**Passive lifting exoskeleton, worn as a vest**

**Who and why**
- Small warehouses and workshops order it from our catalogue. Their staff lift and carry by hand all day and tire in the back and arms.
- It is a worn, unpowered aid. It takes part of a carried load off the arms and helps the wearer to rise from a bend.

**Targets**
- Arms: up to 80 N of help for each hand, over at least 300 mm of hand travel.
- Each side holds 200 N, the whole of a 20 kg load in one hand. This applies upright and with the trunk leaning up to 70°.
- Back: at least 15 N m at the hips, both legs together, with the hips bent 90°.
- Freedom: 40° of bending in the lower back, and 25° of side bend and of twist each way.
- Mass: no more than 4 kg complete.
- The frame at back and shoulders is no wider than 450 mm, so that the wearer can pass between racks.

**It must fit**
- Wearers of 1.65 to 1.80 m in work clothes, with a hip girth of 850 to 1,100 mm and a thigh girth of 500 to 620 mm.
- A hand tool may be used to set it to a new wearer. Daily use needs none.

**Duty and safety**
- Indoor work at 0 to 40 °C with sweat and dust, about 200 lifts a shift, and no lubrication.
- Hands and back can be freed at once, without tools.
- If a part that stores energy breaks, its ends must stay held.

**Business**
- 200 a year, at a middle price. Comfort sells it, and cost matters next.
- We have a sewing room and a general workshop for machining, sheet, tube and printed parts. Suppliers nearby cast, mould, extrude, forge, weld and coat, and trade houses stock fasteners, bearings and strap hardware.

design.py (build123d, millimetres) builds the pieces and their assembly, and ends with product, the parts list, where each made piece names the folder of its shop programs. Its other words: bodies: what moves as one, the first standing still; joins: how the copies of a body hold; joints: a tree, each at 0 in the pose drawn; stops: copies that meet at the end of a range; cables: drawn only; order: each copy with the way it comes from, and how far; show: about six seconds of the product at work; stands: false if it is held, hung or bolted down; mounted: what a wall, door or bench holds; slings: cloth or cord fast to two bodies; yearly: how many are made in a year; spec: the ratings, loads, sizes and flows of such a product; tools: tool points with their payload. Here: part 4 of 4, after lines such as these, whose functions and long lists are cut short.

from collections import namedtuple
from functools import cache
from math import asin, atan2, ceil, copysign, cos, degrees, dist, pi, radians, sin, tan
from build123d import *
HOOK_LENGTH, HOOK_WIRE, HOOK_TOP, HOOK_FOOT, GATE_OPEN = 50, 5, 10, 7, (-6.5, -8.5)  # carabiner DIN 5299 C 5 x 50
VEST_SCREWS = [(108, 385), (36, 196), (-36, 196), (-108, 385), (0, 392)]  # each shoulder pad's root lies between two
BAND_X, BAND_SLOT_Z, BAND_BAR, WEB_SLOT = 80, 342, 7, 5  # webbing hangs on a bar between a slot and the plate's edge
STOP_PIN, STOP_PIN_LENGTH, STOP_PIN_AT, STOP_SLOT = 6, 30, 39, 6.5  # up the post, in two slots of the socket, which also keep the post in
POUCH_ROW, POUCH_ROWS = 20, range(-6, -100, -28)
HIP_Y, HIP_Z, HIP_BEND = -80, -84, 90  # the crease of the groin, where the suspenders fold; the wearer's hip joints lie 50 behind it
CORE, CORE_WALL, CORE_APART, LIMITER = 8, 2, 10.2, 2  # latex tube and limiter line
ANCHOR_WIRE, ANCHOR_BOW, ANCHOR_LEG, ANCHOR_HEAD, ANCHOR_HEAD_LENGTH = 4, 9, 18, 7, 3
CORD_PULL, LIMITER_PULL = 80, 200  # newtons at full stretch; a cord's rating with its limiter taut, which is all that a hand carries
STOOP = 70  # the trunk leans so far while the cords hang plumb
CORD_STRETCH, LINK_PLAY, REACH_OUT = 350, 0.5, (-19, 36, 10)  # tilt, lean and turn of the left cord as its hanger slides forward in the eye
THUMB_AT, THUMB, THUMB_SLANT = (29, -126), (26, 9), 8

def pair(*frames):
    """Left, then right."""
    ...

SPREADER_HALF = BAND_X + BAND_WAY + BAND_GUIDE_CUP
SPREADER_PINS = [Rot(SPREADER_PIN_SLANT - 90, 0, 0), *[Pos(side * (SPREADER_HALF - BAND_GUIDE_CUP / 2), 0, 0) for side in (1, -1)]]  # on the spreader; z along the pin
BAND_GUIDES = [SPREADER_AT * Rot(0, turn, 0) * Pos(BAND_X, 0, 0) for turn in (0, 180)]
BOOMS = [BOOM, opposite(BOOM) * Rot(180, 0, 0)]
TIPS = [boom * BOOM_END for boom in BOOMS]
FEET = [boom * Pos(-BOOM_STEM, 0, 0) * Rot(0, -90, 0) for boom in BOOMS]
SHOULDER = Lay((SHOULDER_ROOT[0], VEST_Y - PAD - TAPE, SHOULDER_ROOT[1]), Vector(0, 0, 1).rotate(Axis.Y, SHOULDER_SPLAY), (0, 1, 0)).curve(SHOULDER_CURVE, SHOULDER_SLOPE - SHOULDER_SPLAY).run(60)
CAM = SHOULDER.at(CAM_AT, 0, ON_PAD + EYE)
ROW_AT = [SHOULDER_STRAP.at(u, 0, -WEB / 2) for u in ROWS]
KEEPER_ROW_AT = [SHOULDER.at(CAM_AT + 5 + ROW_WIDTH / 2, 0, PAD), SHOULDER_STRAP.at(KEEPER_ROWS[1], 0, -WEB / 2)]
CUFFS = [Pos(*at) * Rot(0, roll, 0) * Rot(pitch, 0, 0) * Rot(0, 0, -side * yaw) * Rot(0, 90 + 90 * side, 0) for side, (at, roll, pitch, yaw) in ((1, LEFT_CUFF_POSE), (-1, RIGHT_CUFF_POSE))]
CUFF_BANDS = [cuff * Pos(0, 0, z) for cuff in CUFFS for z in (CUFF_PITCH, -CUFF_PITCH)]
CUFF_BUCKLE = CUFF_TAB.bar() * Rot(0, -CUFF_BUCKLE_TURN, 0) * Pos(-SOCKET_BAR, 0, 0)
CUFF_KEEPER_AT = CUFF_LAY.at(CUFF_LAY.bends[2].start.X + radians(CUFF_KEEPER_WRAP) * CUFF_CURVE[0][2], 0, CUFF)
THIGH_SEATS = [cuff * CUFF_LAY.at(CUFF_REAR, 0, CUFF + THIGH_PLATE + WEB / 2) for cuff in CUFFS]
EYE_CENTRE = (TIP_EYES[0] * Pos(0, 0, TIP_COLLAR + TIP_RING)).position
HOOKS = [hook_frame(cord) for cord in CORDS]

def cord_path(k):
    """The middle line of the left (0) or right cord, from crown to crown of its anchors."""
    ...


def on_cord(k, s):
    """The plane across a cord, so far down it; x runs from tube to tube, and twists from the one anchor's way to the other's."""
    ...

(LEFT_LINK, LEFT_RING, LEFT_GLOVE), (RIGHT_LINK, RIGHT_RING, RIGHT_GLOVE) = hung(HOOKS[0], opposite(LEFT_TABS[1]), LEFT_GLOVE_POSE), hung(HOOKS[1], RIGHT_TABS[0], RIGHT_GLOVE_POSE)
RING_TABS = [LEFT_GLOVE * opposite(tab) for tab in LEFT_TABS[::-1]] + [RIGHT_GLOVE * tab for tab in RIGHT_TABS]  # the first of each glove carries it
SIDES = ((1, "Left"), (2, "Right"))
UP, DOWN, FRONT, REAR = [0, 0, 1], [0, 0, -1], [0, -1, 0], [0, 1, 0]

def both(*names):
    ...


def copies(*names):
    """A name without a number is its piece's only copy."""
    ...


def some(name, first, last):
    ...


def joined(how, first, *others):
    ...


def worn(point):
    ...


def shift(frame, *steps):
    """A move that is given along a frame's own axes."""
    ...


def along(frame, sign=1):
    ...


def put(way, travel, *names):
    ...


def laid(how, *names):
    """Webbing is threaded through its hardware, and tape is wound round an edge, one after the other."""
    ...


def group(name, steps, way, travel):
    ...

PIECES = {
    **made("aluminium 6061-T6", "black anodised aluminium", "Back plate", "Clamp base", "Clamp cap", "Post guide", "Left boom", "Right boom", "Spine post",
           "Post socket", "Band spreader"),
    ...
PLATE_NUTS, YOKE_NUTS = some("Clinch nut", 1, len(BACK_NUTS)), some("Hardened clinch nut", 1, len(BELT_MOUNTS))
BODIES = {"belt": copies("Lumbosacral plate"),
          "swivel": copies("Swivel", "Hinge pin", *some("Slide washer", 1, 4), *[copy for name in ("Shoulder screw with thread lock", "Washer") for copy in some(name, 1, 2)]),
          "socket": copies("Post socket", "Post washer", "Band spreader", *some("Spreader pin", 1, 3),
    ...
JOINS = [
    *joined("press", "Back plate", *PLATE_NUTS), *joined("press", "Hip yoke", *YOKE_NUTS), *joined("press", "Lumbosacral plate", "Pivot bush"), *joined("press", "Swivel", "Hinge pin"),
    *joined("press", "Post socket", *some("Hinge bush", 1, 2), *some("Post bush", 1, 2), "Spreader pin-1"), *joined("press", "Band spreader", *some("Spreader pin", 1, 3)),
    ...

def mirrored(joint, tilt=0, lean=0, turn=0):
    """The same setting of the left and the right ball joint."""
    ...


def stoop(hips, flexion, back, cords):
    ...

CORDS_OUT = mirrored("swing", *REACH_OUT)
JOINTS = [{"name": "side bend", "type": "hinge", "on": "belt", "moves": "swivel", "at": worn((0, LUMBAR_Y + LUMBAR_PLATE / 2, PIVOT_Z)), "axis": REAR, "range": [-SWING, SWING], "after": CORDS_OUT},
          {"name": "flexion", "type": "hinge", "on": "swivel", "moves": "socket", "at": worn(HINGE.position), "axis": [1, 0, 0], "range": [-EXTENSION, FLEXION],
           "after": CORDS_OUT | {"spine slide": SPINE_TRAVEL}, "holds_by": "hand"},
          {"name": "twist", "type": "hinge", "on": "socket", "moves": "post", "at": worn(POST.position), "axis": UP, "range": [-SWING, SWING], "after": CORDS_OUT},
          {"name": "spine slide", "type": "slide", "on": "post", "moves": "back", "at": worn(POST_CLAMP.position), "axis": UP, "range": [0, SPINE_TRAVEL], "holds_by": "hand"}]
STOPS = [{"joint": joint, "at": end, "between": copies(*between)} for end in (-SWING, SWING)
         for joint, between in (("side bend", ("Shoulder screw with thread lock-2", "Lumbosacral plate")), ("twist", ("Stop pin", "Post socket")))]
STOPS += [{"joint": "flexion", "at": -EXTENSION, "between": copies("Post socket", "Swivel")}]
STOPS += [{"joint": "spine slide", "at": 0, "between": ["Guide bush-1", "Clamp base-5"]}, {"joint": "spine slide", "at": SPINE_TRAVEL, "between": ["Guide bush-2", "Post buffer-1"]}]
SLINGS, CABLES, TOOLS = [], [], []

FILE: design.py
for k, side in SIDES:
    hand, two, sign = side.lower(), (2 * k - 1, 2 * k), 3 - 2 * k
    cores, anchors, lashings = copies(f"{side} inner core", f"{side} outer core"), some("Core anchor", *two), some("Lashing", 4 * k - 3, 4 * k)
    thumb_ring, palm_ring = some("Ring strap", *two)[::sign]
    BODIES[f"{hand} cuff"] = copies(f"Cuff panel-{k}", f"Cuff patch strap-{k}", f"Cuff stitching-{k}", f"Thigh plate-{k}", *some("Flap stitching", *two),
                                    f"Wide buckle socket-{1 + k}", f"Wide buckle plug-{1 + k}", f"{side} pretension strap", f"{side} cuff hanger strap",
                                    *[copy for name in ("lining", "shell", "flap", "hook tape", "loop tape", "strap", "keeper", "tab strap", "buckle socket", "buckle plug") for copy in some(f"Cuff {name}", *two)])
    BODIES[f"{hand} cord"] = copies(*[f"{name}-{k}" for name in ("Hanger strap", "Cord adjuster", "Cord cover", "Cover binding", "Cover stitching", "Cover hook tape", "Cover tab strap")],
                                    anchors[0], *lashings[:2], *cores, f"{side} sleeve")
    BODIES[f"{hand} hook"] = [anchors[1], *lashings[2:], f"Carabiner-{k}", f"Carabiner gate-{k}"]
    BODIES[f"{hand} glove"] = copies(*[f"{side} {name}" for name in ("glove shell", "glove binding", "thumb binding", "palm", "thumb strap", "wrist band", "wrist hook tape", "wrist strap")],
                                     f"{side} palm stitching", f"{side} wrist stitching", *some("Glove ring", *two), *some("Ring strap", *two))
    JOINS += [
        *joined("press", f"Tip pin-{k}", f"Tip plug-{k}", f"{side} boom"), *joined("press", f"Boom end cap-{k}", f"{side} boom"),
        *joined("glue", f"Boom foam-{k}", f"{side} boom", f"Boom cover-{k}"), *joined("press", f"Post guide-{k}", f"Guide bush-{k}"),
        *joined("sew", f"{side} shoulder shell", f"{side} shoulder binding", f"{side} shoulder piping", f"{side} shoulder strap", f"Cam tab strap-{k}",
                *some("Webbing row", *two), *some("Keeper row", *two)),
        *joined("sew", f"{side} shoulder lining", f"{side} shoulder binding", f"Root stitching-{two[0]}"), *joined("glue", f"{side} shoulder lining", f"{side} shoulder foam"),
        *joined("sew", "Vest lining", f"{side} shoulder binding", f"{side} shoulder strap"), *joined("sew", "Vest shell", f"Root stitching-{two[1]}"),
        *joined("sew", f"{side} shoulder binding", f"{side} upper chest strap", f"{side} lower chest strap"),
        *joined("tie", f"Cam tab strap-{k}", f"Cam buckle-{k}"), *joined("sew", f"Side tab strap-{k}", f"{side} lower chest strap"), *joined("tie", f"Side tab strap-{k}", f"Side adjuster-{k}"),
        *joined("tie", f"{side} side strap", f"Side adjuster-{k}", "Back plate"),
        *joined("tie", f"Wing strap-{k}", f"Wide adjuster-{k}"), *joined("sew", f"Wing strap-{k}", "Belt shell"),
        *joined("tie", f"{side} belt strap", f"Wide adjuster-{k}"),
        *joined("sew", f"Suspender strap-{k}", f"Wing strap-{k}", f"Suspender stitching-{k}"), *joined("tie", f"Suspender strap-{k}", f"Suspender adjuster-{k}"),
        *joined("tie", f"{side} cuff hanger strap", f"Suspender adjuster-{k}"), *joined("sew", f"{side} cuff hanger strap", f"Cuff lining-{1 + k}"),
        *joined("tie", f"Sizing strap-{k}", "Band carrier", f"Wide adjuster-{2 + k}"), *joined("tie", f"Elastic band-{k}", f"Wide adjuster-{2 + k}", f"Wide buckle socket-{1 + k}"),
        *joined("tie", f"{side} pretension strap", f"Wide buckle plug-{1 + k}"),
        *joined("sew", f"Thigh plate-{k}", f"{side} pretension strap", *some("Cuff shell", *two)), *joined("sew", f"Cuff panel-{k}", f"Cuff patch strap-{k}"),
        *joined("tie", f"Hanger strap-{k}", f"Cord adjuster-{k}", anchors[0]), *joined("linked", f"Carabiner-{k}", anchors[1]),
        *[join for n, lashing in enumerate(lashings) for join in joined("tie", lashing, cores[n % 2], anchors[n // 2]) + joined("sew", lashing, f"{side} sleeve")],
        *joined("sew", f"Cord cover-{k}", f"Cover binding-{k}", f"Cover stitching-{k}", f"Cover hook tape-{k}", f"Cover tab strap-{k}"), *joined("sew", f"Cover tab strap-{k}", f"Hanger strap-{k}"),
        *joined("sew", f"{side} glove shell", f"{side} glove binding", f"{side} thumb binding", f"{side} palm", f"{side} thumb strap"),
        *joined("sew", f"{side} palm", palm_ring, f"{side} palm stitching"), *joined("sew", f"{side} thumb strap", thumb_ring),
        *joined("sew", f"{side} wrist band", palm_ring, thumb_ring, f"{side} wrist hook tape"), *joined("sew", f"{side} wrist strap", f"{side} wrist hook tape", f"{side} wrist stitching"),
        *joined("sew", f"Belt keeper-{k}", f"Loop patch-{k}", f"Hook patch-{k}"), *joined("tie", f"Belt keeper-{k}", f"{side} belt strap"),
        *[[f"{seam} stitching-{k}", f"{name}-{k}", "sew"] for seam, name in (("Side tab", "Side tab strap"), ("Keeper", "Belt keeper"), ("Wing", "Wing strap"), ("Cuff", "Cuff patch strap"))],
    ]
    for n, name in enumerate(some("Webbing row", *two) + some("Keeper row", *two), 4 * k - 3):
        JOINS += joined("sew", name, *some("Row stitching", 2 * n - 1, 2 * n))
    for n in two:
        JOINS += [*joined("sew", f"Cuff lining-{n}", f"Cuff shell-{n}", f"Cuff panel-{k}", f"Cuff hook tape-{n}"),
                  *joined("sew", f"Cuff shell-{n}", f"Cuff flap-{n}", f"Cuff strap-{n}", f"Cuff keeper-{n}", f"Cuff loop tape-{n}"), *joined("sew", f"Cuff flap-{n}", f"Cuff tab strap-{n}", f"Flap stitching-{n}"),
                  *joined("tie", f"Cuff strap-{n}", f"Cuff buckle plug-{n}"), *joined("tie", f"Cuff tab strap-{n}", f"Cuff buckle socket-{n}"), *joined("tie", f"Ring strap-{n}", f"Glove ring-{n}")]
    # A braided polyester line, breaking load 800 N, lies between the tubes and is hitched to both anchors: it comes taut at full stretch, and holds a broken core. Its slack lies in the sleeve
    limiter = [on_cord(k - 1, ANCHOR_BOW + (cord_path(k - 1)[1] - 2 * ANCHOR_BOW) * n / 12) for n in range(13)]
    outlet = limiter[-1].origin + Vector(0, 0, 12)
    JOINTS += [
        # The hinge is the wearer's hip, and the thigh moves and holds it
        {"name": f"{hand} hip", "type": "hinge", "on": "belt", "moves": f"{hand} cuff", "at": worn((CUFFS[k - 1].position.X, HIP_Y, HIP_Z)), "axis": [-1, 0, 0], "range": [0, HIP_BEND],
         "flexes": f"{side} cuff hanger strap-1", "holds_by": "hand"},
        # The hanger slides round in its eye and twists, for 60 degrees each way
        {"name": f"{hand} swing", "type": "ball", "on": "back", "moves": f"{hand} cord", "at": worn((sign * EYE_CENTRE.X, EYE_CENTRE.Y, EYE_CENTRE.Z)), "axis": UP, "slack": True},
        # The latex stretches toward the wearer's hand, and not only plumb
        {"name": f"{hand} stretch", "type": "cord", "on": f"{hand} cord", "moves": f"{hand} hook", "at": worn(outlet), "axis": DOWN, "range": [0, CORD_STRETCH], "after": CORDS_OUT},
        {"name": f"{hand} wrist", "type": "ball", "on": f"{hand} hook", "moves": f"{hand} glove", "at": worn((LEFT_LINK, RIGHT_LINK)[k - 1]), "axis": UP, "slack": True},
    ]
    SLINGS += [[f"Elastic band-{k}", "post", f"{hand} cuff"], *[[copy, f"{hand} cord", f"{hand} hook"] for copy in cores + copies(f"{side} sleeve")]]
    CABLES += [{"d": LIMITER, "finish": "black fabric", "through": [*[[f"{hand} cord", worn(plane.origin), along(plane.location)] for plane in limiter[:-1]],
                                                                    [f"{hand} cord", worn(outlet), DOWN], [f"{hand} hook", worn(limiter[-1].origin), DOWN]]}]
    TOOLS += [{"on": f"{side} palm-1", "at": worn(((LEFT_GLOVE, RIGHT_GLOVE)[k - 1] * Pos(0, 0, THUMB_AT[1])).position), "payload_kg": CORD_PULL / 10}]


def pad(way, travel, first, *layers):
    """Plies laid on each other."""
    return [{"put": copies(first)}] + [step for layer in layers for step in put(way, travel, layer)]


def shoulder_steps(k, side):
    """The plies slide together along their folds."""
    two, crease = (2 * k - 1, 2 * k), SHOULDER.axis(0).direction
    steps = pad([round(crease.X * (3 - 2 * k), 4), round(crease.Y, 4), round(crease.Z, 4)], 200, f"{side} shoulder shell", f"{side} shoulder foam", f"{side} shoulder lining")
    steps += laid("wound", f"{side} shoulder piping", f"{side} shoulder binding") + put(along(pair(CAM)[k - 1]), 30, f"Cam buckle-{k}") + laid("threaded", f"Cam tab strap-{k}", f"{side} shoulder strap")
    for name, frames in (("Webbing row", ROW_AT), ("Keeper row", KEEPER_ROW_AT)):
        for n, frame in zip(two, frames):
            steps += put(along(pair(frame)[k - 1]), 30, f"{name}-{n}")
    return steps + laid("threaded", *some("Row stitching", 8 * k - 7, 8 * k))


def boom_steps(k, side):
    out, across = along(TIPS[k - 1]), along(BOOMS[k - 1])
    return ([{"put": copies(f"{side} boom")}] + put(out, 40, f"Tip plug-{k}") + put(across, 30, f"Tip pin-{k}") + put(out, 20, f"Tip eye-{k}") + laid("threaded", f"Boom foam-{k}")
            + put(along(FEET[k - 1]), 20, f"Boom end cap-{k}") + laid("threaded", f"Boom cover-{k}"))


def guide_steps(k, side):
    """The bush is pressed in from that side, and the guide goes over the post's top."""
    return group(f"guide {k}", [{"put": [f"Post guide-{k}"]}] + put(side, 20, f"Guide bush-{k}"), UP, 300)


def cuff_steps(k):
    steps = [{"put": [f"Cuff panel-{k}"]}] + put(along(THIGH_SEATS[k - 1], -1), 20, f"Cuff patch strap-{k}")
    for n in (2 * k - 1, 2 * k):
        steps += laid("wound", *[f"Cuff {name}-{n}" for name in ("lining", "shell", "loop tape", "hook tape", "flap")], f"Flap stitching-{n}")
        steps += put(along(CUFF_BANDS[n - 1] * CUFF_BUCKLE), 20, f"Cuff buckle socket-{n}", f"Cuff buckle plug-{n}") + laid("threaded", f"Cuff tab strap-{n}", f"Cuff strap-{n}")
        steps += put(along(CUFF_BANDS[n - 1] * CUFF_KEEPER_AT), 20, f"Cuff keeper-{n}")
    return steps + put(along(THIGH_SEATS[k - 1]), 20, f"Thigh plate-{k}")


def cord_steps(k, side):
    """The sleeve is pushed back while the tubes are lashed, and then stitched over the lashings."""
    hook = [{"put": [f"Carabiner-{k}", f"Carabiner gate-{k}"]}, {"put": [f"Core anchor-{2 * k}"], "path": [shift(HOOKS[k - 1], 30, 0), shift(HOOKS[k - 1], 0, 0, 30)]}]
    steps = put(FRONT, 30, f"Cord adjuster-{k}", f"Core anchor-{2 * k - 1}") + laid("threaded", f"Hanger strap-{k}") + group(f"{side.lower()} hook", hook, DOWN, 60)
    steps += laid("threaded", f"{side} inner core", f"{side} outer core", f"{side} sleeve") + laid("wound", *some("Lashing", 4 * k - 3, 4 * k))
    return steps + laid("wound", *[f"{name}-{k}" for name in ("Cover tab strap", "Cord cover", "Cover stitching", "Cover hook tape", "Cover binding")])


def glove_steps(k, side):
    steps = [{"put": copies(f"{side} glove shell")}] + laid("wound", *[f"{side} {name}" for name in ("palm", "palm stitching", "thumb strap", "glove binding", "thumb binding")])
    for n in (2 * k - 1, 2 * k):
        steps += put(along(RING_TABS[n - 1]), 30, f"Glove ring-{n}") + laid("threaded", f"Ring strap-{n}")
    return steps + laid("wound", *[f"{side} {name}" for name in ("wrist band", "wrist hook tape", "wrist strap", "wrist stitching")])


SOCKET_STEPS = [{"put": copies("Post socket")}] + put(UP, 70, "Post washer") + put(UP, 70, "Post bush-2") + put(UP, 20, "Post bush-1")
SOCKET_STEPS += put([1, 0, 0], 15, "Hinge bush-1") + put([-1, 0, 0], 15, "Hinge bush-2")
SWIVEL_STEPS = [{"put": copies("Swivel")}] + group("socket", SOCKET_STEPS, REAR, 40) + put([1, 0, 0], 40, "Hinge pin")  # with retaining compound, and a shim in the fork's play
PIVOT_STEPS = [{"put": copies("Lumbosacral plate")}] + put(REAR, 10, "Pivot bush") + put(REAR, 10, *some("Slide washer", 1, 2)) + group("swivel", SWIVEL_STEPS, REAR, 20)
PIVOT_STEPS += put(FRONT, 20, *some("Slide washer", 3, 4)) + put(FRONT, 20, *some("Washer", 1, 2)) + put(FRONT, 40, *some("Shoulder screw with thread lock", 1, 2))

POUCH_STEPS = pad([-1, 0, 0], 20, "Pouch gusset", "Pouch front", "Loop patch-3", "Hook patch-3") + put(FRONT, 20, *some("Pouch row", 1, len(POUCH_ROWS)))
POUCH_STEPS += group("pouch back", pad([1, 0, 0], 20, "Pouch back", "Pouch loop strap"), UP, 200) + laid("wound", "Pouch front binding", "Pouch back binding")
LINING_STEPS = [{"put": copies("Belt lining")}] + group("lumbar pad", pad(FRONT, 20, "Lumbar mesh-1", "Lumbar foam", "Lumbar mesh-2") + laid("wound", "Lumbar binding"), FRONT, 40)

# All straps are sewn to the belt's bare shell, and the lumbar pad to its bare lining. Only the binding follows the yoke: on a cylinder arm, 10 or more from the metal.
ORDER = [{"put": copies("Belt shell")}] + laid("wound", "Belt piping") + group("pouch", POUCH_STEPS, [-1, 0, 0], 40)
ORDER += put(FRONT, 40, "Wide adjuster-1", "Wide adjuster-2") + laid("threaded", *some("Wing strap", 1, 2), *some("Wing stitching", 1, 2))
ORDER += put(DOWN, 60, *some("Suspender adjuster", 1, 2)) + laid("threaded", *some("Suspender strap", 1, 2), *some("Suspender stitching", 1, 2))
ORDER += group("yoke", [{"put": copies("Hip yoke")}] + put(FRONT, 10, *YOKE_NUTS) + laid("wound", "Belt foam"), UP, 140) + group("belt lining", LINING_STEPS, UP, 140) + laid("wound", "Belt binding")
ORDER += put(REAR, 20, *some("Yoke spacer", 1, 4)) + group("lumbosacral plate", PIVOT_STEPS, REAR, 40) + put(REAR, 30, *some("Yoke screw with thread lock", 1, 4))
ORDER += put(FRONT, 40, "Wide buckle socket-1", "Wide buckle plug-1") + laid("threaded", *both("belt strap"))
ORDER += laid("wound", *[f"{name}-{k}" for k, _ in SIDES for name in ("Belt keeper", "Loop patch", "Hook patch", "Keeper stitching")])
ORDER += put([1, 0, 0], 2 * SPREADER_HALF, "Band spreader") + put(along(SPREADER_PINS[0]), 30, "Spreader pin-1")
for k, frame in enumerate(BAND_GUIDES, 1):
    ORDER += group(f"band guide {k}", [{"put": [f"Band guide-{k}"]}] + put(FRONT, 20, f"Band roller-{k}"), shift(frame, 1, 0, 0), BAND_X) + put(UP, 30, f"Spreader pin-{1 + k}")
ORDER += put(UP, 100, "Spine post") + put([1, 0, 0], STOP_PIN_LENGTH, "Stop pin") + guide_steps(2, UP) + put(UP, 200, "Post buffer") + guide_steps(1, DOWN) + put(UP, 20, "Post end cap")
ORDER += put(FRONT, 20, "Post clamp cap") + put(REAR, 20, "Clamp base-5")

# The vest is sewn whole, with its shoulder pads, before any metal goes into it.
VEST_STEPS = pad(FRONT, 20, "Vest shell", "Vest foam", "Vest lining") + laid("wound", "Vest binding")
VEST_STEPS += [step for k, side in SIDES for step in group(f"{side.lower()} shoulder", shoulder_steps(k, side), FRONT, 60)] + laid("threaded", *some("Root stitching", 1, 4))
VEST_STEPS += put(FRONT, 40, "Upper buckle socket", "Upper buckle plug") + laid("threaded", *both("upper chest strap"), "Chest stitching")
VEST_STEPS += put(FRONT, 40, "Lower buckle socket", "Lower buckle plug") + laid("threaded", *both("lower chest strap")) + laid("wound", "Chest keeper")
VEST_STEPS += put(FRONT, 40, "Side adjuster-1", "Side adjuster-2") + laid("threaded", *some("Side tab strap", 1, 2), *some("Side tab stitching", 1, 2))
VEST_STEPS += put(FRONT, 20, *some("Sleeve nut", 1, len(VEST_SCREWS))) + put(REAR, 20, "Vest mount pad")
BACK_STEPS = [{"put": copies("Back plate")}] + put(FRONT, 10, *PLATE_NUTS) + group("vest", VEST_STEPS, FRONT, 40)
BACK_STEPS += put(REAR, 20, *some("Pad screw with thread lock", 1, len(VEST_SCREWS))) + laid("threaded", *both("side strap"))
ORDER += group("back", BACK_STEPS, FRONT, 30) + put(REAR, 20, *some("Post guide screw with thread lock", 1, 4)) + put(REAR, 20, *some("Clamp base", 1, 4))
ORDER += [step for k, side in SIDES for step in group(f"{side.lower()} boom", boom_steps(k, side), REAR, 40)]
ORDER += put(REAR, 30, *some("Clamp cap", 1, 4)) + put(REAR, 40, *some("Cross bolt", 1, 2)) + put(REAR, 40, *some("Clamp screw", 1, 8))
ORDER += group("band carrier", [{"put": copies("Band carrier")}] + put(FRONT, 10, *some("Glide", 1, 2)), REAR, 20) + put(REAR, 40, *some("Clamp screw", 9, 10))
for k, side in SIDES:
    ORDER += put(REAR, 20, f"Wide adjuster-{2 + k}") + laid("threaded", f"Sizing strap-{k}") + put(REAR, 20, f"Wide buckle socket-{1 + k}", f"Wide buckle plug-{1 + k}") + laid("threaded", f"Elastic band-{k}")
    ORDER += group(f"{side.lower()} cuff", cuff_steps(k), DOWN, 100)
    ORDER += laid("threaded", f"{side} pretension strap", f"Cuff stitching-{k}", f"{side} cuff hanger strap") + cord_steps(k, side)
for k, side in SIDES[::-1]:  # the gate is pressed aside while the glove's ring is clipped in
    ORDER += [{"group": f"{side.lower()} glove", "steps": glove_steps(k, side)},
              {"put": [f"@{side.lower()} glove"], "path": [shift(HOOKS[k - 1], -8, 0), shift(HOOKS[k - 1], 0, 16), [0, -100, 0]], "aside": {f"Carabiner gate-{k}": shift(HOOKS[k - 1], *GATE_OPEN)}}]

product = {
    "name": "Passive lifting exoskeleton with over-shoulder booms",
    "yearly": 200,
    "pieces": PIECES,
    "bodies": BODIES,
    "joins": JOINS,
    "joints": JOINTS,
    "stops": STOPS,
    "slings": SLINGS,
    "cables": CABLES,
    "tools": TOOLS,
    "order": ORDER,
    "show": [{"move": stoop(0, 0, 0, 95) | mirrored("wrist", lean=26), "seconds": 0.7},
             {"move": CORDS_OUT, "seconds": 0.8},
             {"move": stoop(70, 40, 75, 210) | mirrored("wrist", tilt=14, lean=10), "seconds": 1.4},
             {"move": stoop(0, 0, 0, 30) | mirrored("wrist", tilt=8, lean=50), "seconds": 1.4},
             {"move": {"twist": 18, "side bend": 16}, "seconds": 0.8},
             {"move": {"twist": -18, "side bend": -16}, "seconds": 1.1}],
    "stands": False,
    "mounted": copies("Lumbosacral plate"),  # nothing is bolted down: the wearer's hips carry this plate by the belt
    "spec": {"grams": 3600,
             "loads": [{"on": f"Tip eye-{k}", "newtons": pull, "way": along(Rot(-lean, 0, 0), -1), "at": worn((sign * EYE_CENTRE.X, EYE_CENTRE.Y, EYE_CENTRE.Z))}
                       for pull, lean in ((CORD_PULL, 0), (CORD_PULL, STOOP), (LIMITER_PULL, 0), (LIMITER_PULL, STOOP)) for k, sign in ((1, 1), (2, -1))]},
}
